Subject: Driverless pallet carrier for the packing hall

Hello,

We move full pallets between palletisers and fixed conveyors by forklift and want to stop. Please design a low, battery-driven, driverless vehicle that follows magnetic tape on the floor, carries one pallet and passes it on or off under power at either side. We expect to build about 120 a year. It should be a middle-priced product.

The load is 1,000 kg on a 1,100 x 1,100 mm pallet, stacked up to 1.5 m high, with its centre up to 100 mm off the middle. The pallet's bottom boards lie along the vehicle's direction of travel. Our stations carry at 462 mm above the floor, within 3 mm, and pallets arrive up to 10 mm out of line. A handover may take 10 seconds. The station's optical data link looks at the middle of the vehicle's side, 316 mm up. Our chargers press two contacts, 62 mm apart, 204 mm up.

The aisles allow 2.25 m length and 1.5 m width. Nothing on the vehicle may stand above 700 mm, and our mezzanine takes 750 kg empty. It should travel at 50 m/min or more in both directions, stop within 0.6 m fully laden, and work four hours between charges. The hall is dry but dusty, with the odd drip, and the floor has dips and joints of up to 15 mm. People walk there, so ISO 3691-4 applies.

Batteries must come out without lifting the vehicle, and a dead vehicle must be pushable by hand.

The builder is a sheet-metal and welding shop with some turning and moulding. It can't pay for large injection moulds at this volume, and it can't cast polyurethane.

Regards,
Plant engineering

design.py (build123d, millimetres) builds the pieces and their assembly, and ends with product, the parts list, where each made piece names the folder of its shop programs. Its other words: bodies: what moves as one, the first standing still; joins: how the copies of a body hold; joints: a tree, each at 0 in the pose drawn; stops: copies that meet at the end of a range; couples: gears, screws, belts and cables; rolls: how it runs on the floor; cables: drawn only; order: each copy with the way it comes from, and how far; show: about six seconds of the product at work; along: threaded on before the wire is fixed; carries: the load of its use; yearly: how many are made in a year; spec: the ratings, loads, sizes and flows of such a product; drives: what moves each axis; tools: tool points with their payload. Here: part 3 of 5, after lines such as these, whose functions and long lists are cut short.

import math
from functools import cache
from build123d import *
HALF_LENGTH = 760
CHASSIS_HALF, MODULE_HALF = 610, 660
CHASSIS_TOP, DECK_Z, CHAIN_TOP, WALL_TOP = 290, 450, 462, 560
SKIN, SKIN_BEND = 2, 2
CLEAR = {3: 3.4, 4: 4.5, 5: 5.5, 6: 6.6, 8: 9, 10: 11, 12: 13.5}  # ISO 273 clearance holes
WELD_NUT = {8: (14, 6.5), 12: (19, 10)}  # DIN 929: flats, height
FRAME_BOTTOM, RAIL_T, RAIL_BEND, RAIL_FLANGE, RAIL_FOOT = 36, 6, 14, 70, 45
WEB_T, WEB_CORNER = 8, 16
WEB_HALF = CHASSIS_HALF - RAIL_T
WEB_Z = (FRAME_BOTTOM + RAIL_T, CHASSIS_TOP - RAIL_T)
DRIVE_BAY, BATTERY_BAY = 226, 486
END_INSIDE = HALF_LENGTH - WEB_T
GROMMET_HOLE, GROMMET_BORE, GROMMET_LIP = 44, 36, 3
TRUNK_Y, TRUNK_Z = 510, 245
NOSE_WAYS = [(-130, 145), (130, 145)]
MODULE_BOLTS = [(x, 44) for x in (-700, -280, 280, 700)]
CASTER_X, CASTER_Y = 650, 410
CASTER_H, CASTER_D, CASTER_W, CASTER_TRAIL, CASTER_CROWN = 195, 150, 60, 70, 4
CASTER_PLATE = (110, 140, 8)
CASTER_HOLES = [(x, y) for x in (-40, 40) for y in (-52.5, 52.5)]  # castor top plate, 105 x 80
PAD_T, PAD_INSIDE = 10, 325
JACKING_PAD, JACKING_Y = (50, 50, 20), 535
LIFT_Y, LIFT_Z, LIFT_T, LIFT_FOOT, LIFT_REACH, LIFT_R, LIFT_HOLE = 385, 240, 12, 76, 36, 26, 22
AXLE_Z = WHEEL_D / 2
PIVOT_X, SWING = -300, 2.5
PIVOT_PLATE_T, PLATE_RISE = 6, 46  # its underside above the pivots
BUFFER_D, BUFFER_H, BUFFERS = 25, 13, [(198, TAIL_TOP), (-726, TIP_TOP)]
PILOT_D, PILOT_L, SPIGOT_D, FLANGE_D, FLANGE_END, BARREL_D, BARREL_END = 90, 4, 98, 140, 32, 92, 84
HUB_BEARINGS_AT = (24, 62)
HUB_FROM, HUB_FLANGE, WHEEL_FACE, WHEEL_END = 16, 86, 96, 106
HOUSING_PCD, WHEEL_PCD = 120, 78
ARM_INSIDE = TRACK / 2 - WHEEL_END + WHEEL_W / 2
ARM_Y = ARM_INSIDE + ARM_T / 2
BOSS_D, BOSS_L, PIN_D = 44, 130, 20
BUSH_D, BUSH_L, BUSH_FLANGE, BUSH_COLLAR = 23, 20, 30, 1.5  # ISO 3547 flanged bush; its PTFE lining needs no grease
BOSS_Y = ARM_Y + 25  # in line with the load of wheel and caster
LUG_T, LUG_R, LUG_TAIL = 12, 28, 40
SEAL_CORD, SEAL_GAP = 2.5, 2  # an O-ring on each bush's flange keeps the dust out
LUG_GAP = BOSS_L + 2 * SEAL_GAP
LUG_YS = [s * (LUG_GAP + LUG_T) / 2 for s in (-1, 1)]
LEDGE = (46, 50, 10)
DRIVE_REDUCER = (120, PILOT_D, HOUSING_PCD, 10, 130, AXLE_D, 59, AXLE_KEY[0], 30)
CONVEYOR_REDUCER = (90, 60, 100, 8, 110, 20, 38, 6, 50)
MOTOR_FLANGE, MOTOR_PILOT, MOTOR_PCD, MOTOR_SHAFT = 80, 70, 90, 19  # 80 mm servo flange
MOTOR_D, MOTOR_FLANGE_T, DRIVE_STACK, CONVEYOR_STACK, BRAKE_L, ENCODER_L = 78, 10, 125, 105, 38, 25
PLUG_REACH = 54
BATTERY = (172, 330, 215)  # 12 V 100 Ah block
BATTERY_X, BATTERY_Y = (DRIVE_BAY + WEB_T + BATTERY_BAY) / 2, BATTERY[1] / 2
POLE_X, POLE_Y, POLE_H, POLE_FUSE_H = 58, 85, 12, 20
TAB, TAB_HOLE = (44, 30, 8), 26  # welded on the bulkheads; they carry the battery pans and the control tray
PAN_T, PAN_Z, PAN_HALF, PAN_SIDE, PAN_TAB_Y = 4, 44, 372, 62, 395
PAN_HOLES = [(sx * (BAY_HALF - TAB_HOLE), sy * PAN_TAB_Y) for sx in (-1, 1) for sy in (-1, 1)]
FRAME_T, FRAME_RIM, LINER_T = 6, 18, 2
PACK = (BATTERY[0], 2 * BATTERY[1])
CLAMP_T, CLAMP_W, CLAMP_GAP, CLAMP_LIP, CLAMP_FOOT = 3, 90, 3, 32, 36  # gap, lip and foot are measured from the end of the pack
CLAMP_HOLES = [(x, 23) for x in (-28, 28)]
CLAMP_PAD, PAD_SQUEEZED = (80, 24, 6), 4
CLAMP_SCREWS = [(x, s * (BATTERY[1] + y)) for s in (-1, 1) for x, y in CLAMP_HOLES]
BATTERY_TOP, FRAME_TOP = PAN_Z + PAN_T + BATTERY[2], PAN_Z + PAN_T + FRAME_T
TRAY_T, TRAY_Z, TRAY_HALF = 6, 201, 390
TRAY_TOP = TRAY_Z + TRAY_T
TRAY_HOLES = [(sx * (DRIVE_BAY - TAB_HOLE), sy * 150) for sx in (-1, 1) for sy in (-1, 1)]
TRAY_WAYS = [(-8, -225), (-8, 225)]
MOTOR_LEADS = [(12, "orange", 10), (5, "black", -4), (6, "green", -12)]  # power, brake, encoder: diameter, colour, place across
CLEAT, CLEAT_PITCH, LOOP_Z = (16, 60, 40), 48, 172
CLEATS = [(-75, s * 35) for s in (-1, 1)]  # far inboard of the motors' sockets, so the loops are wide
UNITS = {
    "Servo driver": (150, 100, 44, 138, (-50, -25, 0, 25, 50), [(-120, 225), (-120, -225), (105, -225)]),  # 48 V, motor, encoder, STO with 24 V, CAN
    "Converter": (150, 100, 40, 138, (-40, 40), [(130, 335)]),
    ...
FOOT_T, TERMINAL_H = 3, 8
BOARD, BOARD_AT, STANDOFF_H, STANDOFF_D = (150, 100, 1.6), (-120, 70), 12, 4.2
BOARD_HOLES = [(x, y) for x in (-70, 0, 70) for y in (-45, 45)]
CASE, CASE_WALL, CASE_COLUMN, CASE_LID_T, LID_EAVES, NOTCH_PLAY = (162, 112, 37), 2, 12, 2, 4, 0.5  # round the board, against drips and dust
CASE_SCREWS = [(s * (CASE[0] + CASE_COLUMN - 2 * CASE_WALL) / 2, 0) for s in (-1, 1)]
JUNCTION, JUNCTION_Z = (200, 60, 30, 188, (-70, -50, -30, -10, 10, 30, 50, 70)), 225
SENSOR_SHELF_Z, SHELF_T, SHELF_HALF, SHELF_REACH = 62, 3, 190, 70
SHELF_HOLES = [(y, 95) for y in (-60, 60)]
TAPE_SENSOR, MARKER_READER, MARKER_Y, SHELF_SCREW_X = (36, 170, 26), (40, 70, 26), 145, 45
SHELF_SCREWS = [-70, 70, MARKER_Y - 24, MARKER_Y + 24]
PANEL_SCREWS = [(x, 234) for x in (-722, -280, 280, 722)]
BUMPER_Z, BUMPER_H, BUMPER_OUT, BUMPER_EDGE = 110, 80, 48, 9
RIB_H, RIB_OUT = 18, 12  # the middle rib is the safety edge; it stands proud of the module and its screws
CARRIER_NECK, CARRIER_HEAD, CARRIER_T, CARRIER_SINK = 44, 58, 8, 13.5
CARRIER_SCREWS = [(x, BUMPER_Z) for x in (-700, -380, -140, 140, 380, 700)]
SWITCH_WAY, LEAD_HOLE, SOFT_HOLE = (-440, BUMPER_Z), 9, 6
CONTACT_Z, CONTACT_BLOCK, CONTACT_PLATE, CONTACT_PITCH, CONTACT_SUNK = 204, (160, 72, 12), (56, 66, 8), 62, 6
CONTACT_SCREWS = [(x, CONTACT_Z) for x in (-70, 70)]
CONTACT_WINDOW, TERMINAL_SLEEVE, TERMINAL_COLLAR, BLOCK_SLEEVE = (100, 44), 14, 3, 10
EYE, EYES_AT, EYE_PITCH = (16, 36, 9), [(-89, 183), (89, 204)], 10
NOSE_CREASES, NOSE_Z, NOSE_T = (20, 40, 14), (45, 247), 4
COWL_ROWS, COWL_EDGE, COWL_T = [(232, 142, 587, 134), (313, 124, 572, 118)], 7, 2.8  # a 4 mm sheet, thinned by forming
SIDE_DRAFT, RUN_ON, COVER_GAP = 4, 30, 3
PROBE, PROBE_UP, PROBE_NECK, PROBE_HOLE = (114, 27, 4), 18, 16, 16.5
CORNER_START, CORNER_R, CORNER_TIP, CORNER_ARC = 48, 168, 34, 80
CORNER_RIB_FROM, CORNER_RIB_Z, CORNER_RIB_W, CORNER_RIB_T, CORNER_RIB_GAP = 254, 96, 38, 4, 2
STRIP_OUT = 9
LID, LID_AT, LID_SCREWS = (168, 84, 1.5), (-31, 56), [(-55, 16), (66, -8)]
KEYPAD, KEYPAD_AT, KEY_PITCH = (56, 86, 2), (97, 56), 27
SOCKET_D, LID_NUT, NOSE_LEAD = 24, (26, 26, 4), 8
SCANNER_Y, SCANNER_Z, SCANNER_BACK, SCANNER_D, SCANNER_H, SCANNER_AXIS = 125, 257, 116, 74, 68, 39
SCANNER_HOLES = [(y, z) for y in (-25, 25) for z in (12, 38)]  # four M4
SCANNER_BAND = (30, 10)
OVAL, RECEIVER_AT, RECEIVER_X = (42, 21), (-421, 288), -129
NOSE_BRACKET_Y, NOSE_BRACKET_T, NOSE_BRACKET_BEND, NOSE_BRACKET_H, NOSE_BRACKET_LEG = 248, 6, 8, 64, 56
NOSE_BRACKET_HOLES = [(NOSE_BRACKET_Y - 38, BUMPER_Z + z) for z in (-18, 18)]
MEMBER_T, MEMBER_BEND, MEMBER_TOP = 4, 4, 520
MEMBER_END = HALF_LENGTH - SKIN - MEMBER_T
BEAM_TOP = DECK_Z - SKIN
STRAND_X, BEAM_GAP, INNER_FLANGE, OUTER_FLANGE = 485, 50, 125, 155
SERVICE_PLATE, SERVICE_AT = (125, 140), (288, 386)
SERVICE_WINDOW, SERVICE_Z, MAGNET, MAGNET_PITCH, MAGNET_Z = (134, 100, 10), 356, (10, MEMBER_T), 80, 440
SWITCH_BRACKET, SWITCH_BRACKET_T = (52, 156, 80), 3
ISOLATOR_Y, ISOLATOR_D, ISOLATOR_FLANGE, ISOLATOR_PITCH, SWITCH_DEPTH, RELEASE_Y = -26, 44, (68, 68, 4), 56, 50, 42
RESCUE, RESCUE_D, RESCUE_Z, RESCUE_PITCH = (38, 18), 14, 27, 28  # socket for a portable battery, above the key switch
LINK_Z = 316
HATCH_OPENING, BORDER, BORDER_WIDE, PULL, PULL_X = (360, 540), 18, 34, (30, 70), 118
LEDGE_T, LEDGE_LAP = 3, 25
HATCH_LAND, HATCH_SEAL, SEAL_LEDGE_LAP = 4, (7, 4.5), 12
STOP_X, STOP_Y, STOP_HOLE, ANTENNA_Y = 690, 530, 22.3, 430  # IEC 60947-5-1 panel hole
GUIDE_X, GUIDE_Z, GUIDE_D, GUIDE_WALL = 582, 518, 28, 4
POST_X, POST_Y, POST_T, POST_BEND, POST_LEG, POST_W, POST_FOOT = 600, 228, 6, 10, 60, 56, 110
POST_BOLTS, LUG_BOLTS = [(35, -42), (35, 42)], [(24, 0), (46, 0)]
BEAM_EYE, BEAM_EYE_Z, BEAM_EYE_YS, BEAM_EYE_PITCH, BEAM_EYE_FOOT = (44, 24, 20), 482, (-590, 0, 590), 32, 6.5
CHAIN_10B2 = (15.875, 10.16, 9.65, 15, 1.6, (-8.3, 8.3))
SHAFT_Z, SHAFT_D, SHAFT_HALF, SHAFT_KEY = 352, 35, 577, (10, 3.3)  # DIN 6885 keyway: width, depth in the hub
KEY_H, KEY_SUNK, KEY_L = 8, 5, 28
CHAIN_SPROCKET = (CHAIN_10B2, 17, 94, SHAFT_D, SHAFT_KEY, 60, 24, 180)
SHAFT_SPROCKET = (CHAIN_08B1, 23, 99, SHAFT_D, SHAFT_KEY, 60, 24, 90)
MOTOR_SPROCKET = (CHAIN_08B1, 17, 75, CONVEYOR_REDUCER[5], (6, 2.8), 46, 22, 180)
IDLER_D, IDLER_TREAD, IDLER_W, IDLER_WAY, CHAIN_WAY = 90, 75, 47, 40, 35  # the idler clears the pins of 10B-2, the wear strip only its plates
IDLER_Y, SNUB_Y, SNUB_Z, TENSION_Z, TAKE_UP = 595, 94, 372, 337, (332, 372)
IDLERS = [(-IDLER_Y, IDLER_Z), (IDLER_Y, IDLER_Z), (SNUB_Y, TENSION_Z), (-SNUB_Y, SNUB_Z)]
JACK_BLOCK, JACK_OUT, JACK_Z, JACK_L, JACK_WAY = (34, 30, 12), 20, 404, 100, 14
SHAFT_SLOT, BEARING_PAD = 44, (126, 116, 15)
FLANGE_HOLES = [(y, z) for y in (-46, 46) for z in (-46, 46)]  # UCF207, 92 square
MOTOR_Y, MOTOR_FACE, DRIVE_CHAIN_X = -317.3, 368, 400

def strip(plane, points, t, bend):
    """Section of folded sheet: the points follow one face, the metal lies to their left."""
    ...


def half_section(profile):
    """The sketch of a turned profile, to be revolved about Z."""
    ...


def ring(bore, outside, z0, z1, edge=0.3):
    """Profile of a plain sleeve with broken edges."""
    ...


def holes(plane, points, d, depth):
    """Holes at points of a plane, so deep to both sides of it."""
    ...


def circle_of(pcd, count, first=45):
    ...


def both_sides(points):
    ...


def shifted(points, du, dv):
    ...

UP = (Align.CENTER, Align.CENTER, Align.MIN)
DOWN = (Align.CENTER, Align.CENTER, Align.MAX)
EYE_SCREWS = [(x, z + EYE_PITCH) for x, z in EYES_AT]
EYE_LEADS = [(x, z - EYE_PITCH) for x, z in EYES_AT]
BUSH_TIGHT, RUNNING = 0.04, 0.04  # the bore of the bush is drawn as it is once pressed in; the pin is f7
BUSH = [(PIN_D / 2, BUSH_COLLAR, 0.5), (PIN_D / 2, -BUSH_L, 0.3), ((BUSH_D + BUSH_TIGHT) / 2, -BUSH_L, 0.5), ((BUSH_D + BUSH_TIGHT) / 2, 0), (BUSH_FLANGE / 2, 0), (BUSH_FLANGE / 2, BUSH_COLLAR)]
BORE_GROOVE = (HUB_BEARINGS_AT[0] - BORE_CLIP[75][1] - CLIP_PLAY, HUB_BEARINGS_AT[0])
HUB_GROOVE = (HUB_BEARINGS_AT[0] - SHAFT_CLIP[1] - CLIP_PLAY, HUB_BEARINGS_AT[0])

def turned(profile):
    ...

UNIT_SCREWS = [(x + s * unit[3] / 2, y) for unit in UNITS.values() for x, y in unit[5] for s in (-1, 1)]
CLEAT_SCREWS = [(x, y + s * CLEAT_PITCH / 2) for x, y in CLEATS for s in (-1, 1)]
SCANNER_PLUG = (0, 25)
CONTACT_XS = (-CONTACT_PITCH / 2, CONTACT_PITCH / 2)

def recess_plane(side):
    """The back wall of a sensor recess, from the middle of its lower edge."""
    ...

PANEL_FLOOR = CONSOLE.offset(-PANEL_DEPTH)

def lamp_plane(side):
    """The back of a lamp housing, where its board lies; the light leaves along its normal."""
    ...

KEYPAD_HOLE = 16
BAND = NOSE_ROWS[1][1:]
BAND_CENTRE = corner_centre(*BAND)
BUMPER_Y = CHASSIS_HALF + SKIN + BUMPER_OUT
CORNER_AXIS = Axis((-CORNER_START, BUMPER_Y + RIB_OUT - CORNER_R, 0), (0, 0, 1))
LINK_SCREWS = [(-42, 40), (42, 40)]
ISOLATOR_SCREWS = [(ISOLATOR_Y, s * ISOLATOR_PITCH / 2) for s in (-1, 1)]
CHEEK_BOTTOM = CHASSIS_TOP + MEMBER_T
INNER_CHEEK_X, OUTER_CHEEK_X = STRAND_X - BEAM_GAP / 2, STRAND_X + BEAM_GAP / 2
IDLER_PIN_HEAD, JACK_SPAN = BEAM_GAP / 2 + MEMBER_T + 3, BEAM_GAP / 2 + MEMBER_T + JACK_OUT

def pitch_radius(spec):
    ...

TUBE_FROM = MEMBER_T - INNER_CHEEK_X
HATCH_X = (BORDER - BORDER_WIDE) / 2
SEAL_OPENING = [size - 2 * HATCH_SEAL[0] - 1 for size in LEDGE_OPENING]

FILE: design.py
POST_H = GUIDE_Z + GUIDE_D / 2 - DECK_Z


def make_guide_post():
    with BuildPart() as post:
        extrude(strip(Plane.XZ, [(POST_LEG, POST_H), (0, POST_H), (0, 0), (POST_LEG, 0)], POST_T, POST_BEND), POST_FOOT / 2, both=True)
        with Locations(*[(0, s * POST_FOOT / 2, 28) for s in (-1, 1)]):
            Box(2 * POST_LEG, POST_FOOT - POST_W, POST_H, align=UP, mode=Mode.SUBTRACT)
        holes(Plane.XY, POST_BOLTS, CLEAR[8], POST_T)
        holes(Plane.XY.offset(POST_H), LUG_BOLTS, 6, POST_T)
    return post.part


def make_guide_lug():
    """Welded on the guide, and bolted on a post."""
    front = GUIDE_X - POST_X - 8
    with BuildPart() as lug:
        with BuildSketch():
            with Locations((front, 0)):
                RectangleRounded(POST_LEG - front + 4, POST_W, 4, align=(Align.MIN, Align.CENTER))
        extrude(amount=POST_T)
        holes(Plane.XY, LUG_BOLTS, CLEAR[6], POST_T)
    return lug.part


# ================================================================ bought parts
CAP_HEAD = {3: (5.5, 2.5), 4: (7, 3), 5: (8.5, 4), 6: (10, 5), 8: (13, 6), 10: (16, 8), 12: (18, 10)}  # ISO 4762: head, key
BUTTON_HEAD = {4: (7.6, 2.2, 2.5), 6: (10.5, 3.3, 4)}  # ISO 7380: head, height, key
SUNK_HEAD = 2.24  # ISO 10642: head over thread
HEXAGON = {6: (10, 4, 5.2), 8: (13, 5.3, 6.8), 16: (24, 10, 8), 22: (27, 0, 5)}  # flats, head height, nut height


def shank(d, length):
    return [(0, -length), (d / 2, -length, min(0.6, 0.12 * d)), (d / 2, 0)]


def hexagon(flats, z):
    with BuildSketch(Plane.XY.offset(z)) as section:
        RegularPolygon(flats / 2, 6, major_radius=False)
    return section.sketch


def socket_screw(profile, key, top, depth):
    with BuildPart() as screw:
        revolve(half_section(profile), Axis.Z)
        extrude(hexagon(key, top), -depth, mode=Mode.SUBTRACT)
    return screw.part


@cache
def make_cap_screw(d, length):
    head, key = CAP_HEAD[d]
    return socket_screw(shank(d, length) + [(head / 2, 0), (head / 2, d, d / 10), (0, d)], key, d, 0.55 * d)


@cache
def make_button_screw(d, length):
    head, height, key = BUTTON_HEAD[d]
    with BuildPart() as screw:
        with BuildSketch(Plane.XZ):
            with BuildLine():
                Polyline((0.2 * head, height), (0, height), (0, -length), (d / 2 - 0.6, -length), (d / 2, 0.6 - length), (d / 2, 0), (head / 2, 0), (head / 2, 0.15 * height))
                ThreePointArc((head / 2, 0.15 * height), (0.37 * head, 0.68 * height), (0.2 * head, height))
            make_face()
        revolve(axis=Axis.Z)
        extrude(hexagon(key, height), -0.6 * height, mode=Mode.SUBTRACT)
    return screw.part


WASHER, COVER_SCREW_L = (12, 1), 10


@cache
def make_cover_screw():
    """An M4 button screw with a large captive washer; origin under the washer."""
    screw = make_button_screw(4, COVER_SCREW_L)
    with BuildPart() as assembled:
        Cylinder(WASHER[0] / 2, WASHER[1], align=UP)
        with Locations((0, 0, WASHER[1])):
            add(screw)
    return assembled.part


@cache
def make_sunk_screw(d, length):
    return socket_screw(shank(d, length)[:2] + [(d / 2, -0.62 * d), (SUNK_HEAD * d / 2, 0), (0, 0)], d - 2, 0, 0.4 * d)


@cache
def make_set_screw(d, length):
    return socket_screw(shank(d, length) + [(0, 0)], d / 2, 0, min(0.39 * length, 0.65 * d))


@cache
def make_pan_screw(d, length, pointed=False):
    head, height = 1.88 * d, 0.8 * d
    tip = [(0, -length), (0.1 * d, -length), (d / 2, 0.8 * d - length), (d / 2, 0)] if pointed else shank(d, length)
    with BuildPart() as screw:
        revolve(half_section(tip + [(head / 2, 0), (head / 2, 0.45 * height), (0.28 * head, height), (0, height)]), Axis.Z)
        with Locations((0, 0, height)), PolarLocations(0, 2, angular_range=180):
            Box(0.9 * d, 0.2 * d, height, mode=Mode.SUBTRACT)
    return screw.part


@cache
def make_hex_bolt(d, length):
    with BuildPart() as bolt:
        revolve(half_section(shank(d, length) + [(0, 0)]), Axis.Z)
        extrude(hexagon(HEXAGON[d][0], 0), HEXAGON[d][1])
    return bolt.part


@cache
def make_nut(d):
    with BuildPart() as nut:
        extrude(hexagon(HEXAGON[d][0], 0), HEXAGON[d][2])
        Hole(d / 2)
    return nut.part


LOCK_NUT_H = 9.2


def make_lock_nut():
    """An M8 nut with a nylon ring."""
    flats, _, height = HEXAGON[8]
    with BuildPart() as nut:
        extrude(hexagon(flats, 0), height)
        Cylinder(flats / 2 - 0.5, LOCK_NUT_H, align=UP)
        Hole(8 / 2)
    return nut.part


def make_magnet(d, height):
    return turned([(0, 0), (d / 2, 0, 0.2), (d / 2, height, 0.2), (0, height)])


def make_hatch_seal():
    """Drawn at its free height; the hatch squeezes it by a third."""
    width, height = HATCH_SEAL
    with BuildPart() as seal:
        with BuildSketch():
            RectangleRounded(*[size + 2 * width for size in SEAL_OPENING], 5 + width)
            RectangleRounded(*SEAL_OPENING, 5, mode=Mode.SUBTRACT)
        extrude(amount=height)
    return seal.part


@cache
def make_weld_nut(d):
    """Its pilot and welding pips are left off."""
    with BuildPart() as nut:
        extrude(hexagon(WELD_NUT[d][0], 0), WELD_NUT[d][1])
        Hole(d / 2)
    return nut.part


def make_cable_clamp():
    """Grips the three leads of a drive motor where their loop begins; its two halves are drawn as one."""
    with BuildPart() as clamp:
        Box(*CLEAT, align=DOWN)
        for d, _, y in MOTOR_LEADS:
            holes(Plane.YZ, [(y, LOOP_Z - TRAY_Z)], d, CLEAT[0])
        holes(Plane.XY, [(0, -CLEAT_PITCH / 2), (0, CLEAT_PITCH / 2)], CLEAR[4], CLEAT[2])
    return clamp.part


def make_thumb_screw():
    return turned(shank(4, 10) + [(9, 0), (9, 8, 2), (0, 8)])


def make_standoff():
    return turned([(1.5, 0), (STANDOFF_D / 2, 0), (STANDOFF_D / 2, STANDOFF_H), (1.5, STANDOFF_H)])


def make_terminal_sleeve():
    """Carries the current and the clamping force through the insulator; its collar keeps the plate in."""
    length = CONTACT_BLOCK[2] - CONTACT_SUNK
    return turned([(3.2, -TERMINAL_COLLAR), (10, -TERMINAL_COLLAR), (10, 0), (TERMINAL_SLEEVE / 2, 0), (TERMINAL_SLEEVE / 2, length, 0.3), (3.2, length)])


def make_block_sleeve():
    return turned([(3.2, 0), (BLOCK_SLEEVE / 2, 0, 0.3), (BLOCK_SLEEVE / 2, CONTACT_BLOCK[2]), (7, CONTACT_BLOCK[2]), (7, CONTACT_BLOCK[2] + 1), (3.2, CONTACT_BLOCK[2] + 1)])


def make_lead_bush():
    tight = LEAD_HOLE / 2 + 0.3
    return turned([(2.6, -RAIL_T - SKIN), (tight, -RAIL_T - SKIN, 0.8), (tight, 0), (6, 0), (6, 1.5), (2.6, 1.5, 0.8)])


def make_guide_plug():
    bore = GUIDE_D / 2 - GUIDE_WALL
    with BuildPart() as plug:
        revolve(half_section([(0, -6), (bore - 0.2, -6, 1), (bore - 0.2, 0), (GUIDE_D / 2, 0), (GUIDE_D / 2, 5), (0, 5)]), Axis.Z)
        fillet(plug.edges().sort_by(Axis.Z)[-1], 4)
    return plug.part


def make_key():
    with BuildPart() as key:
        with BuildSketch():
            SlotOverall(KEY_L, SHAFT_KEY[0])
        extrude(amount=KEY_H)
    return key.part


def race_d(bearing):
    return bearing[0] + 0.32 * (bearing[1] - bearing[0])


def make_inner_ring(bearing):
    return turned([(bearing[0] / 2, 0, 0.6), (race_d(bearing) / 2, 0), (race_d(bearing) / 2, bearing[2]), (bearing[0] / 2, bearing[2], 0.6)])


def make_outer_ring(bearing):
    """With its balls and seals, which lie a little under the faces."""
    inside, land, width = race_d(bearing) / 2 + 0.05, bearing[1] / 2 - 0.16 * (bearing[1] - bearing[0]), bearing[2]
    return turned([(inside, 0.3), (land, 0.3), (land, 0), (bearing[1] / 2, 0, 0.6), (bearing[1] / 2, width, 0.6), (land, width), (land, width - 0.3), (inside, width - 0.3)])

def make_circlip(inside, outside, t):
    with BuildPart() as clip:
        with BuildSketch():
            Circle(outside / 2)
            Circle(inside / 2, mode=Mode.SUBTRACT)
            Rectangle(outside, outside / 5, align=(Align.MIN, Align.CENTER), mode=Mode.SUBTRACT)
        extrude(amount=-t)
    return clip.part


def make_grommet(t):
    inside, neck, lip = GROMMET_BORE / 2, GROMMET_HOLE / 2, GROMMET_HOLE / 2 + 1.5
    return turned([(inside, -GROMMET_LIP, 1), (lip, -GROMMET_LIP, 1), (lip, 0), (neck, 0), (neck, t), (lip, t), (lip, t + GROMMET_LIP, 1), (inside, t + GROMMET_LIP, 1)])


def make_pivot_bush():
    return turned(BUSH)


def make_pivot_seal():
    with BuildPart() as seal:
        Torus((BUSH_FLANGE + SEAL_CORD) / 2, SEAL_CORD / 2)
    return seal.part


def make_buffer():
    return turned(shank(6, 10) + [(BUFFER_D / 2, 0), (BUFFER_D / 2, BUFFER_H), (0, BUFFER_H)])


RACE_H = 12


def make_caster_plate():
    with BuildPart() as plate:
        with BuildSketch():
            RectangleRounded(*CASTER_PLATE[:2], 10)
        extrude(amount=-CASTER_PLATE[2])
        Cylinder(48, CASTER_PLATE[2] + RACE_H, align=DOWN)
        Cylinder(12, CASTER_PLATE[2] + 2 * RACE_H, align=DOWN)
        holes(Plane.XY, CASTER_HOLES, CLEAR[10], CASTER_PLATE[2])
    return plate.part


def make_caster_fork():
    """Origin on the floor, on the swivel axis; the wheel trails at +X."""
    top, axle, half = CASTER_H - CASTER_PLATE[2] - RACE_H, CASTER_D / 2, CASTER_W / 2 + 4
    with BuildPart() as fork:
        with BuildSketch(Plane.XZ):
            Polygon((-36, top), (-36, top - 24), (CASTER_TRAIL - 15, axle - 13), (CASTER_TRAIL + 20, axle), (44, top), align=None)
            with Locations((CASTER_TRAIL, axle)):
                Circle(20)
        extrude(amount=half + 7, both=True)
        with Locations((0, 0, top - RACE_H)):
            Box(200, 2 * half, 200, align=DOWN, mode=Mode.SUBTRACT)
        with Locations((0, 0, top)):
            Cylinder(48, RACE_H, align=DOWN)
            Hole(12.05, RACE_H)
        with Locations(Plane.XZ), Locations((CASTER_TRAIL, axle)):
            Cylinder(10, 2 * half + 20)
    return fork.part


def make_caster_wheel():
    """Its tread is crowned, so it swivels easily under load."""
    r, half = CASTER_D / 2, CASTER_W / 2
    side = [(r - CASTER_CROWN, half), (r - 20, half), (r - 22, 8), (26, 8), (24, half + 3.8), (10.05, half + 3.8)]
    with BuildPart() as wheel:
        with BuildSketch(Plane.XZ):
            with BuildLine():
                Polyline(*side, *[(x, -z) for x, z in side[::-1]])
                ThreePointArc((r - CASTER_CROWN, -half), (r, 0), side[0])
            make_face()
        revolve(axis=Axis.Z)
    return wheel.part


ADAPTER_L, ADAPTER_SQUARE = 30, 90
CLAMP_SCREW = (15, 3, 20)  # seat of its head, from the motor's face


def make_reducer_case(spec):
    """Origin on the output flange; the motor stands behind it, at -Z."""
    square, pilot, pcd, bolt, length, shaft = spec[:6]
    with BuildPart() as case:
        for size, z, depth in ((square, 0, 22), (ADAPTER_SQUARE, ADAPTER_L - length, ADAPTER_L)):
            with BuildSketch(Plane.XY.offset(z)):
                RectangleRounded(size, size, 10)
            extrude(amount=-depth)
        Cylinder(square / 2 - 3, length - ADAPTER_L, align=DOWN)
        Cylinder(pilot / 2 - 0.02, PILOT_L, align=UP)
        room = [(0, PILOT_L), (0, -length), (MOTOR_PILOT / 2, -length), (MOTOR_PILOT / 2, 5 - length), (22, 5 - length), (22, 40 - length), (square / 2 - 12, 40 - length),
                (square / 2 - 12, -24), (shaft / 2 + 5.05, -24), (shaft / 2 + 5.05, PILOT_L)]
        revolve(half_section(room), Axis.Z, mode=Mode.SUBTRACT)
        holes(Plane.XY, circle_of(pcd, 4), bolt, 20)
        holes(Plane.XY.offset(-length), circle_of(MOTOR_PCD, 4), 6, 14)
        holes(Plane.XZ.offset(-ADAPTER_SQUARE / 2), [(CLAMP_SCREW[0], CLAMP_SCREW[2] - length)], 10, ADAPTER_SQUARE / 2)
    return case.part


def key_top(spec):
    return spec[5] / 2 + spec[7] / 4 + 1


def make_reducer_output(spec):
    """The planet carrier with the keyed output shaft."""
    square, _, _, _, length, shaft, reach, key = spec[:8]
    carrier, back = square / 2 - 13, 40.2 - length
    with BuildPart() as output:
        revolve(half_section([(0, reach), (0, -32), (9, -32), (9, back), (carrier, back), (carrier, -24.2), (shaft / 2 + 5, -24.2), (shaft / 2 + 5, PILOT_L + 1),
                              (shaft / 2 - 0.01, PILOT_L + 1), (shaft / 2 - 0.01, reach, 1)]), Axis.Z)
        with BuildSketch(Plane.YZ), Locations((0, 0.65 * reach - 2)):
            SlotOverall(0.7 * reach, key - 0.02, rotation=90)
        extrude(amount=key_top(spec))
    return output.part


def make_reducer_input(spec):
    """The sun shaft with the slit hub that clamps the motor shaft."""
    mouth = 8 - spec[4]
    with BuildPart() as sun:
        revolve(half_section([(0, -33), (0, mouth + 28), (MOTOR_SHAFT / 2, mouth + 28), (MOTOR_SHAFT / 2, mouth, 0.5), (20, mouth), (20, mouth + 31), (8.9, mouth + 31), (8.9, -33)]), Axis.Z)
        with Locations((0, 0, mouth)):
            Box(21, 1.5, 24, align=(Align.MIN, Align.CENTER, Align.MIN), mode=Mode.SUBTRACT)
        with Locations(Plane((CLAMP_SCREW[0], CLAMP_SCREW[1], CLAMP_SCREW[2] - spec[4]), z_dir=(0, 1, 0))):
            Cylinder(4.5, 20, align=UP, mode=Mode.SUBTRACT)
            Cylinder(CLEAR[5] / 2, CLAMP_SCREW[1], align=DOWN, mode=Mode.SUBTRACT)
            Hole(5 / 2)
    return sun.part


def plug(z, d):
    """A keyed circular socket on the +X side of the motor part in hand."""
    with BuildSketch(Plane.YZ.offset(26)) as socket, Locations((0, z)):
        Circle(d / 2)
    extrude(socket.sketch, PLUG_REACH - 26)


STATOR_PLUG = -40


def make_motor_stator(stack):
    with BuildPart() as stator:
        with BuildSketch():
            RectangleRounded(MOTOR_FLANGE, MOTOR_FLANGE, 6)
        extrude(amount=-MOTOR_FLANGE_T)
        Cylinder(MOTOR_D / 2, stack, align=DOWN)
        Cylinder(MOTOR_PILOT / 2 - 0.02, 3, align=UP)
        plug(STATOR_PLUG, 22)
        Hole(10.05)
        with Locations((0, 0, -16)):
            Cylinder(22, stack - 30, align=DOWN, mode=Mode.SUBTRACT)
        holes(Plane.XY, circle_of(MOTOR_PCD, 4), CLEAR[6], MOTOR_FLANGE_T)
    return stator.part


def make_motor_rotor(stack):
    """Shaft, magnets, brake disc and encoder disc."""
    disc, code = -stack - 12, -stack - BRAKE_L - 10
    return turned([(0, 35), (0, code - 2), (20, code - 2), (20, code), (6, code), (6, disc - 6), (25, disc - 6), (25, disc), (10, disc), (10, 14.2 - stack), (21.5, 14.2 - stack),
                   (21.5, -16.2), (10, -16.2), (10, 3), (MOTOR_SHAFT / 2, 3), (MOTOR_SHAFT / 2, 35, 0.5)])


def make_brake():
    with BuildPart() as brake:
        Cylinder(MOTOR_D / 2, BRAKE_L, align=DOWN)
        plug(-BRAKE_L / 2, 14)
        Hole(11)
        with Locations((0, 0, -11.7)):
            Cylinder(26, 6.6, align=DOWN, mode=Mode.SUBTRACT)
    return brake.part


def make_encoder():
    with BuildPart() as encoder:
        Cylinder(30, ENCODER_L, align=DOWN)
        fillet(encoder.edges().sort_by(Axis.Z)[0], 3)
        plug(-ENCODER_L / 2, 14)
        Cylinder(23, 16, align=DOWN, mode=Mode.SUBTRACT)
    return encoder.part


FLANGE_T, INSERT_SCREW_Z, INSERT_D = 16, 39, 47


def make_flange_housing():
    with BuildPart() as housing:
        with BuildSketch():
            RectangleRounded(117, 117, 12)
        extrude(amount=FLANGE_T)
        Cylinder(45, 33, align=UP)
        Hole(INSERT_D / 2 + 0.05)
        with Locations((0, 0, 19)):
            Cylinder(30, 16, mode=Mode.SUBTRACT)
        holes(Plane.XY, FLANGE_HOLES, 14, FLANGE_T)
    return housing.part


def make_flange_insert():
    with BuildPart() as insert:
        revolve(half_section(ring(SHAFT_D, INSERT_D, 2, 45, 0.5)), Axis.Z)
        revolve(half_section(ring(INSERT_D - 2, 59.9, 11.05, 26.95)), Axis.Z)
        holes(Plane.YZ.offset(INSERT_D / 2), [(0, INSERT_SCREW_Z)], 6, 10)
    return insert.part


def chain_run(wheels, out=0):
    """The closed run round wheels (centre, radius, teeth), anticlockwise, so far outside the pitch line.
    A negative radius is a wheel outside the loop. Gives each wheel's arc and the straight that follows it."""
    spans = []
    for (a, ra, _), (b, rb, _) in zip(wheels, wheels[1:] + wheels[:1]):
        gap = Vector(*b) - Vector(*a)
        way = gap.normalized().rotate(Axis.Z, math.degrees(math.asin((ra - rb) / gap.length)))
        right = Vector(way.Y, -way.X)
        spans.append((Vector(*a) + right * (ra + out), Vector(*b) + right * (rb + out), way))
    return [edge for before, span in zip(spans[-1:] + spans, spans) for edge in (Edge.make_tangent_arc(before[1], before[2], span[0]), Edge.make_line(*span[:2]))]


def roller_places(wheels, pitch):
    """An even number of rollers, one of them in the middle of the first wheel's arc."""
    edges = chain_run(wheels)
    steps = [step for _, radius, teeth in wheels for step in (2 * math.pi * radius / teeth if teeth else None, None)]
    seated = sum(e.length / step for e, step in zip(edges, steps) if step)
    free = sum(e.length for e, step in zip(edges, steps) if not step)
    free_step = free / (2 * round((seated + free / pitch) / 2) - seated)
    places, ahead = [], edges[0].length / 2 / steps[0] % 1
    for edge, step in zip(edges, steps):
        links = edge.length / (step or free_step)
        while ahead < links:
            places.append(edge @ (ahead / links))
            ahead += 1
        ahead -= links
    return places


def make_chain(chain, wheels):
    """Straight-plate roller chain; the inner plates are drawn as bands and the pin ends left off."""
    pitch, roller, inside, height, plate, rows = chain
    half = rows[-1] + inside / 2
    rollers = roller_places(wheels, pitch)
    band = Face(Wire(chain_run(wheels, height / 2)), [Wire(chain_run(wheels, -height / 2))])
    with BuildSketch() as links:
        for a, b in zip(rollers[::2], rollers[1::2]):
            with Locations(Location((a + b) / 2, math.degrees(math.atan2(b.Y - a.Y, b.X - a.X)))):
                Rectangle(1.7 * pitch, height - 3)
    with BuildPart() as loop:
        extrude(band, half + plate, both=True)
        with Locations(*[(0, 0, row) for row in rows]):
            Box(3000, 3000, inside, mode=Mode.SUBTRACT)
        with Locations(*rollers):
            Cylinder(roller / 2, 2 * half)
        for side in (-1, 1):
            extrude(Pos(0, 0, side * (half + plate)) * links.sketch, plate, dir=(0, 0, side))
    return loop.part


IDLER_R = (IDLER_TREAD + CHAIN_10B2[3]) / 2
CONVEYOR_RUN = [((0, SHAFT_Z), pitch_radius(CHAIN_SPROCKET), CHAIN_SPROCKET[1]), (IDLERS[2], -IDLER_R, 0), (IDLERS[1], IDLER_R, 0), (IDLERS[0], IDLER_R, 0), (IDLERS[3], -IDLER_R, 0)]
DRIVE_RUN = [((0, SHAFT_Z), pitch_radius(SHAFT_SPROCKET), SHAFT_SPROCKET[1]), ((MOTOR_Y, SHAFT_Z), pitch_radius(MOTOR_SPROCKET), MOTOR_SPROCKET[1])]


def make_battery_liner():
    """Rubber tape round the opening of the battery frame; it takes up the scatter of the cases."""
    with BuildPart() as liner:
        with BuildSketch():
            RectangleRounded(PACK[0] + 2 * LINER_T, PACK[1] + 2 * LINER_T, 2 * LINER_T)
            RectangleRounded(*PACK, LINER_T, mode=Mode.SUBTRACT)
        extrude(amount=FRAME_T)
    return liner.part


def make_clamp_pad():
    """Drawn at its free thickness; the battery squeezes it by a third."""
    with BuildPart() as pad:
        Box(*CLAMP_PAD, align=DOWN)
    return pad.part


POLES = [(POLE_X, -POLE_Y), (POLE_X, POLE_Y)]


def make_battery():
    with BuildPart() as battery:
        with BuildSketch():
            RectangleRounded(*BATTERY[:2], 8)
        extrude(amount=BATTERY[2])
        with Locations(Plane.XY.offset(BATTERY[2])), Locations(*POLES):
            Cylinder(11, POLE_H, align=UP)
        holes(Plane.XY.offset(BATTERY[2] + POLE_H), POLES, 8, POLE_H)
    return battery.part


def make_pole_fuse():
    return turned(shank(8, POLE_H - 3) + [(14, 0), (14, POLE_FUSE_H, 2), (0, POLE_FUSE_H)])


def make_unit(length, width, height, pitch, terminals, *_):
    """A cased electrical unit on two feet, with keyed plugs or terminals on top."""
    with BuildPart() as unit:
        with BuildSketch():
            RectangleRounded(length, min(width, 40), 4)
        extrude(amount=FOOT_T)
        Box(pitch - 14, width, height, align=UP)
        chamfer(unit.edges().group_by(Axis.Z)[-1], 2)
        with Locations(*[(x, 0, height) for x in terminals]):
            Box(14, min(width - 10, 36), TERMINAL_H, align=UP)
        holes(Plane.XY, both_sides([(pitch / 2, 0)]), CLEAR[4], FOOT_T)
    return unit.part


def panel_unit():
    """A square flange on the face of the switch bracket, and the round body behind it."""
    with BuildPart() as unit:
        with BuildSketch():
            RectangleRounded(*ISOLATOR_FLANGE[:2], 6)
        extrude(amount=ISOLATOR_FLANGE[2])
        Cylinder(ISOLATOR_D / 2, SWITCH_DEPTH, align=DOWN)
        holes(Plane.XY, shifted(ISOLATOR_SCREWS, -ISOLATOR_Y, 0), CLEAR[4], ISOLATOR_FLANGE[2])
    return unit.part


def make_isolator():
    case = panel_unit()
    with BuildPart() as isolator:
        add(case)
        Cylinder(18, 14, align=UP)
        Box(52, 10, 28, align=UP)
    return isolator.part


def make_charge_socket():
    case = panel_unit()
    with BuildPart() as socket:
        add(case)
        Cylinder(20, 20, align=UP)
        holes(Plane.XY.offset(20), [(-9, 0), (9, 0)], 8, 30)
    return socket.part


def make_rescue_socket():
    """Takes the plug of a portable battery that opens the drive brakes when the vehicle's own are flat."""
    with BuildPart() as socket:
        with BuildSketch():
            RectangleRounded(*RESCUE, 4)
        extrude(amount=ISOLATOR_FLANGE[2])
        Cylinder(RESCUE_D / 2, STOP_NECK, align=DOWN)
        holes(Plane.XY.offset(ISOLATOR_FLANGE[2]), [(-3, 0), (3, 0)], 3, 20)
        holes(Plane.XY, both_sides([(RESCUE_PITCH / 2, 0)]), CLEAR[4], ISOLATOR_FLANGE[2])
    return socket.part


def make_release_switch():
    with BuildPart() as switch:
        revolve(half_section([(0, -STOP_NECK), (11, -STOP_NECK, 1), (11, 0), (15, 0), (15, 12, 2), (0, 12)]), Axis.Z)
        with Locations((0, 0, 12)):
            Box(2, 9, 20, mode=Mode.SUBTRACT)
    return switch.part


def make_floor_sensor(size, pitch):
    with BuildPart() as sensor:
        Box(*size, align=DOWN)
        chamfer(sensor.edges().filter_by(Axis.Z), 3)
        Cylinder(6, 14, align=UP)
        holes(Plane.XY, [(0, -pitch / 2), (0, pitch / 2)], 4, 10)
    return sensor.part


def scanner_outline(z, inset=0):
    with BuildSketch(Plane.XY.offset(z)) as outline:
        Rectangle(SCANNER_AXIS, SCANNER_D - 2 * inset, align=(Align.MAX, Align.CENTER))
        with Locations((-SCANNER_AXIS, 0)):
            Circle(SCANNER_D / 2 - inset)
    return outline.sketch


@cache
def make_scanner_window():
    with BuildPart() as window:
        extrude(scanner_outline(SCANNER_BAND[0]), SCANNER_BAND[1])
        extrude(scanner_outline(SCANNER_BAND[0], 3), SCANNER_BAND[1], mode=Mode.SUBTRACT)
        split(bisect_by=Plane.YZ.offset(-16), keep=Keep.BOTTOM)
    return window.part


def make_scanner():
    window = make_scanner_window()
    with BuildPart() as scanner:
        extrude(scanner_outline(0), SCANNER_H)
        chamfer(scanner.edges().group_by(Axis.Z)[-1], 3)
        add(window, mode=Mode.SUBTRACT)
        holes(Plane.YZ, SCANNER_HOLES, 4, 8)
        with BuildSketch(Plane.YZ), Locations(SCANNER_PLUG):
            Circle(7)
        extrude(amount=16)
    return scanner.part


def make_obstacle_sensor():
    with BuildPart() as sensor:
        with BuildSketch():
            RectangleRounded(*PROBE[:2], 7)
        extrude(amount=PROBE[2])
        Cylinder(PROBE_NECK / 2, 22, align=DOWN)
    return sensor.part


def make_receiver():
    with BuildPart() as receiver:
        with BuildSketch():
            SlotOverall(OVAL[0] - 0.2, OVAL[1] - 0.2)
        extrude(amount=-30)
    return receiver.part


LINK_BODY = (20, 60)


def make_optical_link():
    """Origin under its window; it stands on the flange of the side member."""
    rise = LINK_Z - CHEEK_BOTTOM
    with BuildPart() as link:
        with Locations((0, sum(LINK_BODY) / 2 + SKIN, 0)):
            Box(100, LINK_BODY[1] - LINK_BODY[0], FOOT_T, align=UP)
            Box(66, LINK_BODY[1] - LINK_BODY[0], 2 * rise, align=UP)
        with BuildSketch(Plane.XZ), Locations((0, rise)):
            SlotOverall(OVAL[0] - 1, OVAL[1] - 1)
        extrude(amount=-LINK_BODY[1])
        holes(Plane.XY, shifted(LINK_SCREWS, 0, SKIN), CLEAR[4], FOOT_T)
    return link.part


def make_charger_eye():
    with BuildPart() as eye:
        with BuildSketch():
            RectangleRounded(*EYE[:2], 2)
        extrude(amount=EYE[2])
        with Locations((0, EYE_PITCH, EYE[2])):
            CounterBoreHole(CLEAR[4] / 2, 3.8, 4)
    return eye.part


def make_beam_eye():
    with BuildPart() as eye:
        Box(*BEAM_EYE[:2], BEAM_EYE_FOOT, align=UP)
        Box(22, *BEAM_EYE[1:], align=UP)
        Cylinder(7, BEAM_EYE[2] + 2, align=UP)
        holes(Plane.XY, both_sides([(BEAM_EYE_PITCH / 2, 0)]), CLEAR[3], BEAM_EYE_FOOT)
    return eye.part


def make_keypad():
    with BuildPart() as keypad:
        with BuildSketch():
            RectangleRounded(*KEYPAD[:2], 4)
        extrude(amount=KEYPAD[2])
        Cylinder(KEYPAD_HOLE / 2 - 1, 14, align=DOWN)
    return keypad.part


@cache
def make_keycap():
    return turned([(0, 0), (8, 0), (8, 4, 1.5), (0, 4)])


def make_pendant_socket():
    return turned([(0, -8), (0, -26), (11, -26), (11, -COWL_T - 3), (17, -COWL_T - 3), (17, -COWL_T), (SOCKET_D / 2 - 0.1, -COWL_T), (SOCKET_D / 2 - 0.1, -0.5), (8, -0.5), (8, -8)])


STOP_NECK = 40


def make_stop_body():
    return turned([(0, -STOP_NECK), (11, -STOP_NECK, 1), (11, 0), (31, 0), (31, 1.5), (15, 1.5), (15, 9), (0, 9)])


def make_stop_head():
    with BuildPart() as head:
        revolve(half_section([(0, 9), (16, 9), (20, 27), (20, 33), (0, 33)]), Axis.Z)
        fillet(head.edges().group_by(Axis.Z)[-1], 4)
    return head.part


def make_antenna():
    with BuildPart() as antenna:
        revolve(half_section(shank(16, 20) + [(43, 0), (43, 4), (36, 10), (26, 10), (26, 42), (0, 42)]), Axis.Z)
        fillet(antenna.edges().group_by(Axis.Z)[-1], 24)
    return antenna.part


def make_hatch_pull():
    with BuildPart() as pull:
        with BuildSketch():
            RectangleRounded(PULL[0] + 10, PULL[1] + 10, 5)
        extrude(amount=1)
        with BuildSketch():
            RectangleRounded(PULL[0] - 0.2, PULL[1] - 0.2, 3)
        extrude(amount=-14)
        with Locations((0, 0, -12)):
            Box(PULL[0] - 6, PULL[1] - 6, 20, align=UP, mode=Mode.SUBTRACT)
    return pull.part


def edge_section(x):
    """The safety edge of sides and corners, on its seat at +Y."""
    with BuildSketch(Plane.YZ.offset(x)) as section:
        with Locations((BUMPER_Y, 0)):
            Rectangle(RIB_OUT, RIB_H, align=(Align.MIN, Align.CENTER))
        fillet(section.vertices().group_by(Axis.X)[-1], 8)
    return section.sketch


def make_side_switch():
    with BuildPart() as switch:
        extrude(edge_section(0), HALF_LENGTH, both=True)
    return switch.part


def make_corner_switch():
    """Runs round a corner bumper from the side switch to the nose switch."""
    section = edge_section(-CORNER_START)
    with BuildPart() as switch:
        revolve(section, CORNER_AXIS, CORNER_ARC)
        extrude(section, CORNER_START - COVER_GAP, dir=(1, 0, 0))
    return switch.part


def make_nose_switch():
    """The safety edge that runs across the nose from corner bumper to corner bumper."""
    with BuildPart() as switch:
        with BuildSketch(Plane.XZ) as section:
            with Locations((-BAND[0], 0)):
                Rectangle(STRIP_OUT, RIB_H, align=(Align.MAX, Align.CENTER))
            fillet(section.vertices().group_by(Axis.X)[0], 6)
        extrude(section.sketch, BAND_CENTRE[1], dir=(0, 1, 0))
        revolve(Pos(0, BAND_CENTRE[1]) * section.sketch, Axis((*BAND_CENTRE, 0), (0, 0, -1)), CORNER_TIP - 0.2)
        mirror(about=Plane.XZ)
    return switch.part


# ================================================================ where the copies stand
X, Y, Z = Vector(1, 0, 0), Vector(0, 1, 0), Vector(0, 0, 1)
SIDES = {"left": -1, "right": 1}
HALF_TURN = Rot(0, 0, 180)


def at(origin, up=Z, across=None):
    return Plane(origin, x_dir=across or (Y if abs(up.X) > 0.5 else X), z_dir=up).location


def twice(*places):
    """The places, and the same half a turn on."""
    return [*places, *(HALF_TURN * place for place in places)]


def on_x(x, points, way=1):
    return [at((x, y, z), X * way) for y, z in points]


def on_y(y, points, way=1):
    return [at((x, y, z), Y * way) for x, z in points]


def on_z(z, points, way=1):
    return [at((x, y, z), Z * way) for x, y in points]


def within(frames, *places):
    return [frame * place for frame in frames for place in places]


ENDS = twice(Pos(-HALF_LENGTH, 0, 0))
PANEL_Y = -CHASSIS_HALF - SKIN
CASTERS = [(sx * CASTER_X, sy * CASTER_Y) for sx in (-1, 1) for sy in (-1, 1)]
ARMS = [Pos(0, side * ARM_Y, 0) for side in SIDES.values()]
PIVOTS = [Pos(PIVOT_X, side * BOSS_Y, AXLE_Z) for side in SIDES.values()]
AXLES = [at((0, side * ARM_INSIDE, AXLE_Z), Y * side, -X) for side in SIDES.values()]
GEARMOTOR = at((MOTOR_FACE, MOTOR_Y, SHAFT_Z), X, Y)
MOUNT = Pos(MOTOR_FACE, MOTOR_Y, SHAFT_Z)
DRIVE_MOTORS = within(AXLES, Pos(0, 0, -DRIVE_REDUCER[4]))
CONVEYOR_MOTOR = GEARMOTOR * Pos(0, 0, -CONVEYOR_REDUCER[4])
MOTOR_BACKS = [*within(DRIVE_MOTORS, Pos(0, 0, -DRIVE_STACK)), CONVEYOR_MOTOR * Pos(0, 0, -CONVEYOR_STACK)]
# A stop ledge meets the far edge of its buffer at the end of the swing.
LEDGE_XS = (DRIVE_BAY - LEDGE[0] / 2, LEDGE[0] / 2 - END_INSIDE)
LEDGE_ZS = [AXLE_Z + (abs(x - PIVOT_X) + BUFFER_D / 2) * math.sin(math.radians(SWING)) + (top + BUFFER_H) * math.cos(math.radians(SWING)) for x, top in BUFFERS]
BAYS = twice(Pos(BATTERY_X, 0, 0))
CLAMPS = within(BAYS, HALF_TURN * Pos(0, BATTERY[1], FRAME_TOP), Pos(0, BATTERY[1], FRAME_TOP))
CONTACTS = twice(at((0, PANEL_Y, CONTACT_Z), -Y))
CONSOLES = within(ENDS, PANEL_FLOOR.location)
LAMPS = within(ENDS, lamp_plane(1).location, lamp_plane(-1).location)
PROBES = within(ENDS, *[recess_plane(side).location * Pos(0, PROBE_UP) for side in (1, -1)])
SCANNERS = within(ENDS, Pos(-SCANNER_BACK, SCANNER_Y, SCANNER_Z))
KEYPADS = within(CONSOLES, Pos(*KEYPAD_AT))
LIDS = within(CONSOLES, Pos(*LID_AT))
STOPS = twice(*on_z(WALL_TOP, [(-STOP_X, -STOP_Y), (-STOP_X, STOP_Y)]))
ANTENNAS = twice(Pos(-STOP_X, ANTENNA_Y, WALL_TOP))
IDLER_PLACES = twice(*on_x(STRAND_X, IDLERS, -1))
TAKE_UPS = IDLER_PLACES[2::4]
FIXED_IDLERS = [place for k, place in enumerate(IDLER_PLACES) if k % 4 != 2]
JACKS = twice(Pos(STRAND_X + JACK_SPAN, SNUB_Y, JACK_Z), Pos(STRAND_X - JACK_SPAN, SNUB_Y, JACK_Z) * HALF_TURN)
TUBE_FOOT = at((TUBE_FROM, 0, SHAFT_Z), X)
SWITCH_X = SWITCH_BRACKET[0] - MEMBER_END
SWITCHES = twice(Pos(SWITCH_X, SERVICE_AT[0], SERVICE_Z))
PANEL_UNITS, RELEASES = (within(SWITCHES, at((0, y, 0), -X)) for y in (ISOLATOR_Y, RELEASE_Y))
CORNERS = within(ENDS, *[at((0, 0, BUMPER_Z), Z * s) for s in (1, -1)])
PADS = twice(at((OUTER_CHEEK_X + MEMBER_T, 0, SHAFT_Z), X))
FLANGES = within(PADS, Pos(0, 0, BEARING_PAD[2]))
SPROCKETS = [*twice(at((STRAND_X, 0, SHAFT_Z), X, Z)), at((DRIVE_CHAIN_X, 0, SHAFT_Z), -X, Z), at((DRIVE_CHAIN_X, MOTOR_Y, SHAFT_Z), -X, Y)]
KEY_TOP = SHAFT_D / 2 - KEY_SUNK + KEY_H
POSTS = [HALF_TURN * place for place in twice(Pos(POST_X, -POST_Y, DECK_Z), Pos(POST_X, POST_Y, DECK_Z))]
GUIDES = twice(HALF_TURN * Pos(GUIDE_X, 0, GUIDE_Z))
STRIPS = twice(HALF_TURN * Pos(0, 0, DECK_Z))
SEAL_LEDGE = Pos(HATCH_X, 0, BEAM_TOP - LEDGE_T)


def keycaps(*cells):
    return within(KEYPADS, *[Pos(column * KEY_PITCH / 2, row * KEY_PITCH, KEYPAD[2]) for column, row in cells])


PLACES = {
    "Side rail": twice(Pos(0, -CHASSIS_HALF, 0)),
    "Drive bulkhead": [Pos(DRIVE_BAY, 0, 0)],
    "Caster bulkhead": [Pos(BATTERY_BAY, 0, 0)],
    "Pivot bulkhead": [HALF_TURN * Pos(DRIVE_BAY, 0, 0)],
    "Arm bulkhead": [HALF_TURN * Pos(BATTERY_BAY, 0, 0)],
    "End plate": ENDS,
    "Caster pad": [at((CASTER_X, s * CASTER_Y, CASTER_H + PAD_T / 2), Z * s) for s in (-1, 1)],
    "Pivot plate": [at((PIVOT_X, side * BOSS_Y, AXLE_Z + PLATE_RISE + PIVOT_PLATE_T / 2), Z * side) for side in SIDES.values()],
    "Pivot lug": within(PIVOTS, *[at((0, y, 0), -Y) for y in LUG_YS]),
    "Stop ledge": within(ARMS, *[Pos(x, 0, z) for x, z in zip(LEDGE_XS, LEDGE_ZS)]),
    "Jacking pad": twice(*on_z(WEB_Z[0], [(BATTERY_BAY + WEB_T / 2, s * JACKING_Y) for s in (-1, 1)])),
    "Lifting lug": within(ENDS, *[at((0, s * LIFT_Y, LIFT_Z), Y) for s in (-1, 1)]),
    "Corner rib": within(ENDS, *[at((0, 0, CORNER_RIB_Z), Z * s) for s in (1, -1)]),
    "Tab": [*within(BAYS, *[Pos(x, y, PAN_Z + PAN_T) * Rot(0, 0, 180 * (x > 0)) for x, y in PAN_HOLES]), *[Pos(x, y, TRAY_Z - TAB[2]) * Rot(0, 0, 180 * (x > 0)) for x, y in TRAY_HOLES]],
    "Module nut": twice(*on_z(WEB_Z[1], shifted(MODULE_BOLTS, 0, -CHASSIS_HALF), -1)),
    "Frame grommet": twice(*[place for x in (DRIVE_BAY, BATTERY_BAY) for place in on_x(x, both_sides([(TRUNK_Y, TRUNK_Z)]))], *on_x(-HALF_LENGTH, NOSE_WAYS)),
    "Caster plate": on_z(CASTER_H, CASTERS),
    "Caster fork": on_z(0, CASTERS),
    "Caster wheel": [at((x + CASTER_TRAIL, y, CASTER_D / 2), Y) for x, y in CASTERS],
    "Caster screw": within(on_z(CASTER_H, CASTERS), *on_z(-CASTER_PLATE[2], CASTER_HOLES, -1)),
    "Swing arm": within(ARMS, at((0, 0, AXLE_Z), -Y)),
    "Rocker pad": on_z(CASTER_H, CASTERS[:2]),
    "Pivot boss": within(PIVOTS, at((0, 0, 0), -Y)),
    "Pivot bush": within(PIVOTS, *[at((0, s * BOSS_L / 2, 0), Y * s) for s in (-1, 1)]),
    "Pivot seal": within(PIVOTS, *[at((0, s * (BOSS_L + SEAL_GAP) / 2, 0), Y * s) for s in (-1, 1)]),
    "Pivot pin": [at((PIVOT_X, side * (BOSS_Y + LUG_GAP / 2 + LUG_T), AXLE_Z), Y * side) for side in SIDES.values()],
    "Pivot set screw": within(PIVOTS, *[at((0, y, (RUNNING - PIN_D) / 2 - 16), -Z) for y in LUG_YS]),
    "Buffer": within(ARMS, *[Pos(x, 0, AXLE_Z + top) for x, top in BUFFERS]),
    "Bearing housing": AXLES,
    "Wheel bearing inner": within(AXLES, *[Pos(0, 0, a) for a in HUB_BEARINGS_AT]),
    "Wheel bearing outer": within(AXLES, *[Pos(0, 0, a) for a in HUB_BEARINGS_AT]),
    "Hub spacer": AXLES,
    "Housing spacer": AXLES,
    "Housing circlip": within(AXLES, Pos(0, 0, BORE_GROOVE[1])),
    "Hub circlip": within(AXLES, Pos(0, 0, HUB_GROOVE[1])),
    "Hub": AXLES,
    "Wheel core": AXLES,
    "Tyre": AXLES,
    "Wheel screw": within(AXLES, *on_z(WHEEL_END, circle_of(WHEEL_PCD, 6, 0))),
    "Housing screw": within(AXLES, *on_z(FLANGE_END, circle_of(HOUSING_PCD, 4))),
    "Drive reducer case": AXLES,
    "Drive reducer output": AXLES,
    "Drive reducer input": AXLES,
    "Drive motor stator": DRIVE_MOTORS,
    "Drive motor rotor": DRIVE_MOTORS,
    "Drive motor brake": MOTOR_BACKS[:2],
    "Drive motor encoder": within(MOTOR_BACKS[:2], Pos(0, 0, -BRAKE_L)),
    "Motor screw": within([*DRIVE_MOTORS, CONVEYOR_MOTOR], *on_z(-MOTOR_FLANGE_T, circle_of(MOTOR_PCD, 4), -1)),
    "Clamp screw": within([*DRIVE_MOTORS, CONVEYOR_MOTOR], at(CLAMP_SCREW, Y)),
    "Battery pan": BAYS,
    "Pan screw": within(BAYS, *on_z(PAN_Z, PAN_HOLES, -1)),
    "Pan nut": within(BAYS, *on_z(PAN_Z, CLAMP_SCREWS, -1)),
    "Battery": within(BAYS, *[Pos(0, s * BATTERY_Y, PAN_Z + PAN_T) * HALF_TURN for s in (-1, 1)]),
    "Pole fuse": within(BAYS, Pos(-POLE_X, BATTERY_Y + POLE_Y, BATTERY_TOP + POLE_H)),
    "Battery frame": within(BAYS, Pos(0, 0, PAN_Z + PAN_T)),
    "Battery liner": within(BAYS, Pos(0, 0, PAN_Z + PAN_T)),
    "Battery clamp": CLAMPS,
    "Clamp pad": within(CLAMPS, Pos(0, -CLAMP_LIP / 2, BATTERY_TOP + PAD_SQUEEZED - FRAME_TOP)),
    "Battery screw": within(CLAMPS, *on_z(CLAMP_T, CLAMP_HOLES)),
    "Control tray": [Location()],
    "Tray screw": on_z(TRAY_TOP, TRAY_HOLES),
    "Cable clamp": [Pos(*CLEATS[0], TRAY_Z) * HALF_TURN, Pos(*CLEATS[1], TRAY_Z)],
    "Cable clamp screw": on_z(TRAY_Z - CLEAT[2], CLEAT_SCREWS, -1),
    "Tray grommet": on_z(TRAY_Z, TRAY_WAYS),
    **{name: on_z(TRAY_TOP, unit[5]) for name, unit in UNITS.items()},

    "Unit screw": on_z(TRAY_TOP + FOOT_T, UNIT_SCREWS),
    "Standoff": on_z(TRAY_Z, shifted(BOARD_HOLES, *BOARD_AT)),
    "Control board": on_z(TRAY_Z + STANDOFF_H, [BOARD_AT]),
    "Board screw": on_z(TRAY_Z + STANDOFF_H + BOARD[2], shifted(BOARD_HOLES, *BOARD_AT)),
    "Board case": on_z(TRAY_TOP, [BOARD_AT]),
    "Case lid": on_z(TRAY_TOP + CASE[2], [BOARD_AT]),
    "Case screw": on_z(TRAY_TOP + CASE[2] + CASE_LID_T, shifted(CASE_SCREWS, *BOARD_AT)),
    "Junction box": twice(at((-END_INSIDE, 0, JUNCTION_Z), X)),
    "Junction screw": twice(*on_x(FOOT_T - END_INSIDE, both_sides([(JUNCTION[3] / 2, JUNCTION_Z)]))),
    "Sensor shelf": twice(Pos(-END_INSIDE, 0, 0)),
    "Shelf screw": twice(*on_x(SHELF_T - END_INSIDE, SHELF_HOLES)),
    "Tape sensor": twice(Pos(SHELF_SCREW_X - END_INSIDE, 0, SENSOR_SHELF_Z)),
    "Marker reader": twice(Pos(SHELF_SCREW_X - END_INSIDE, MARKER_Y, SENSOR_SHELF_Z)),
    "Sensor screw": twice(*on_z(SENSOR_SHELF_Z + SHELF_T, [(SHELF_SCREW_X - END_INSIDE, y) for y in SHELF_SCREWS])),
    "Side panel": twice(Pos(0, PANEL_Y, 0)),
    "Panel screw": twice(*on_y(PANEL_Y, PANEL_SCREWS, -1)),
    "Bumper carrier": twice(Pos(0, PANEL_Y, BUMPER_Z)),
    "Carrier screw": twice(*on_y(PANEL_Y - CARRIER_T + 0.03, CARRIER_SCREWS, -1)),
    "Side switch": twice(Pos(0, 0, BUMPER_Z) * HALF_TURN),
    "Side bumper": twice(Pos(0, PANEL_Y, BUMPER_Z)),
    "Contact block": CONTACTS,
    "Contact plate": within(CONTACTS, *[Pos(x, 0, CONTACT_BLOCK[2] - CONTACT_SUNK) for x in CONTACT_XS]),
    "Terminal sleeve": within(CONTACTS, *on_z(0, [(x, 0) for x in CONTACT_XS])),
    "Terminal screw": within(CONTACTS, *on_z(-TERMINAL_COLLAR, [(x, 0) for x in CONTACT_XS], -1)),
    "Block sleeve": twice(*on_y(PANEL_Y, CONTACT_SCREWS, -1)),
    "Block screw": twice(*on_y(PANEL_Y - CONTACT_BLOCK[2] - 1, CONTACT_SCREWS, -1)),
    "Lead bush": twice(*on_y(-WEB_HALF, EYE_LEADS + [SWITCH_WAY])),
    "Charger eye": twice(*on_y(PANEL_Y, EYES_AT, -1)),
    "Eye screw": twice(*on_y(PANEL_Y - EYE[2] + 4, EYE_SCREWS, -1)),
    "Nose": ENDS,
    "Nose bracket": within(ENDS, *[at((0, s * NOSE_BRACKET_Y, BUMPER_Z), Z * s) for s in (-1, 1)]),
    "Nose screw": within(ENDS, *on_x(-NOSE_BRACKET_T, both_sides(NOSE_BRACKET_HOLES), -1)),
    "Nose switch": within(ENDS, Pos(0, 0, BUMPER_Z)),
    "Corner bumper": CORNERS,
    "Corner switch": CORNERS,
    "Obstacle sensor": PROBES,
    "Sensor nut": within(PROBES, at((0, 0, -NOSE_T), -Z)),
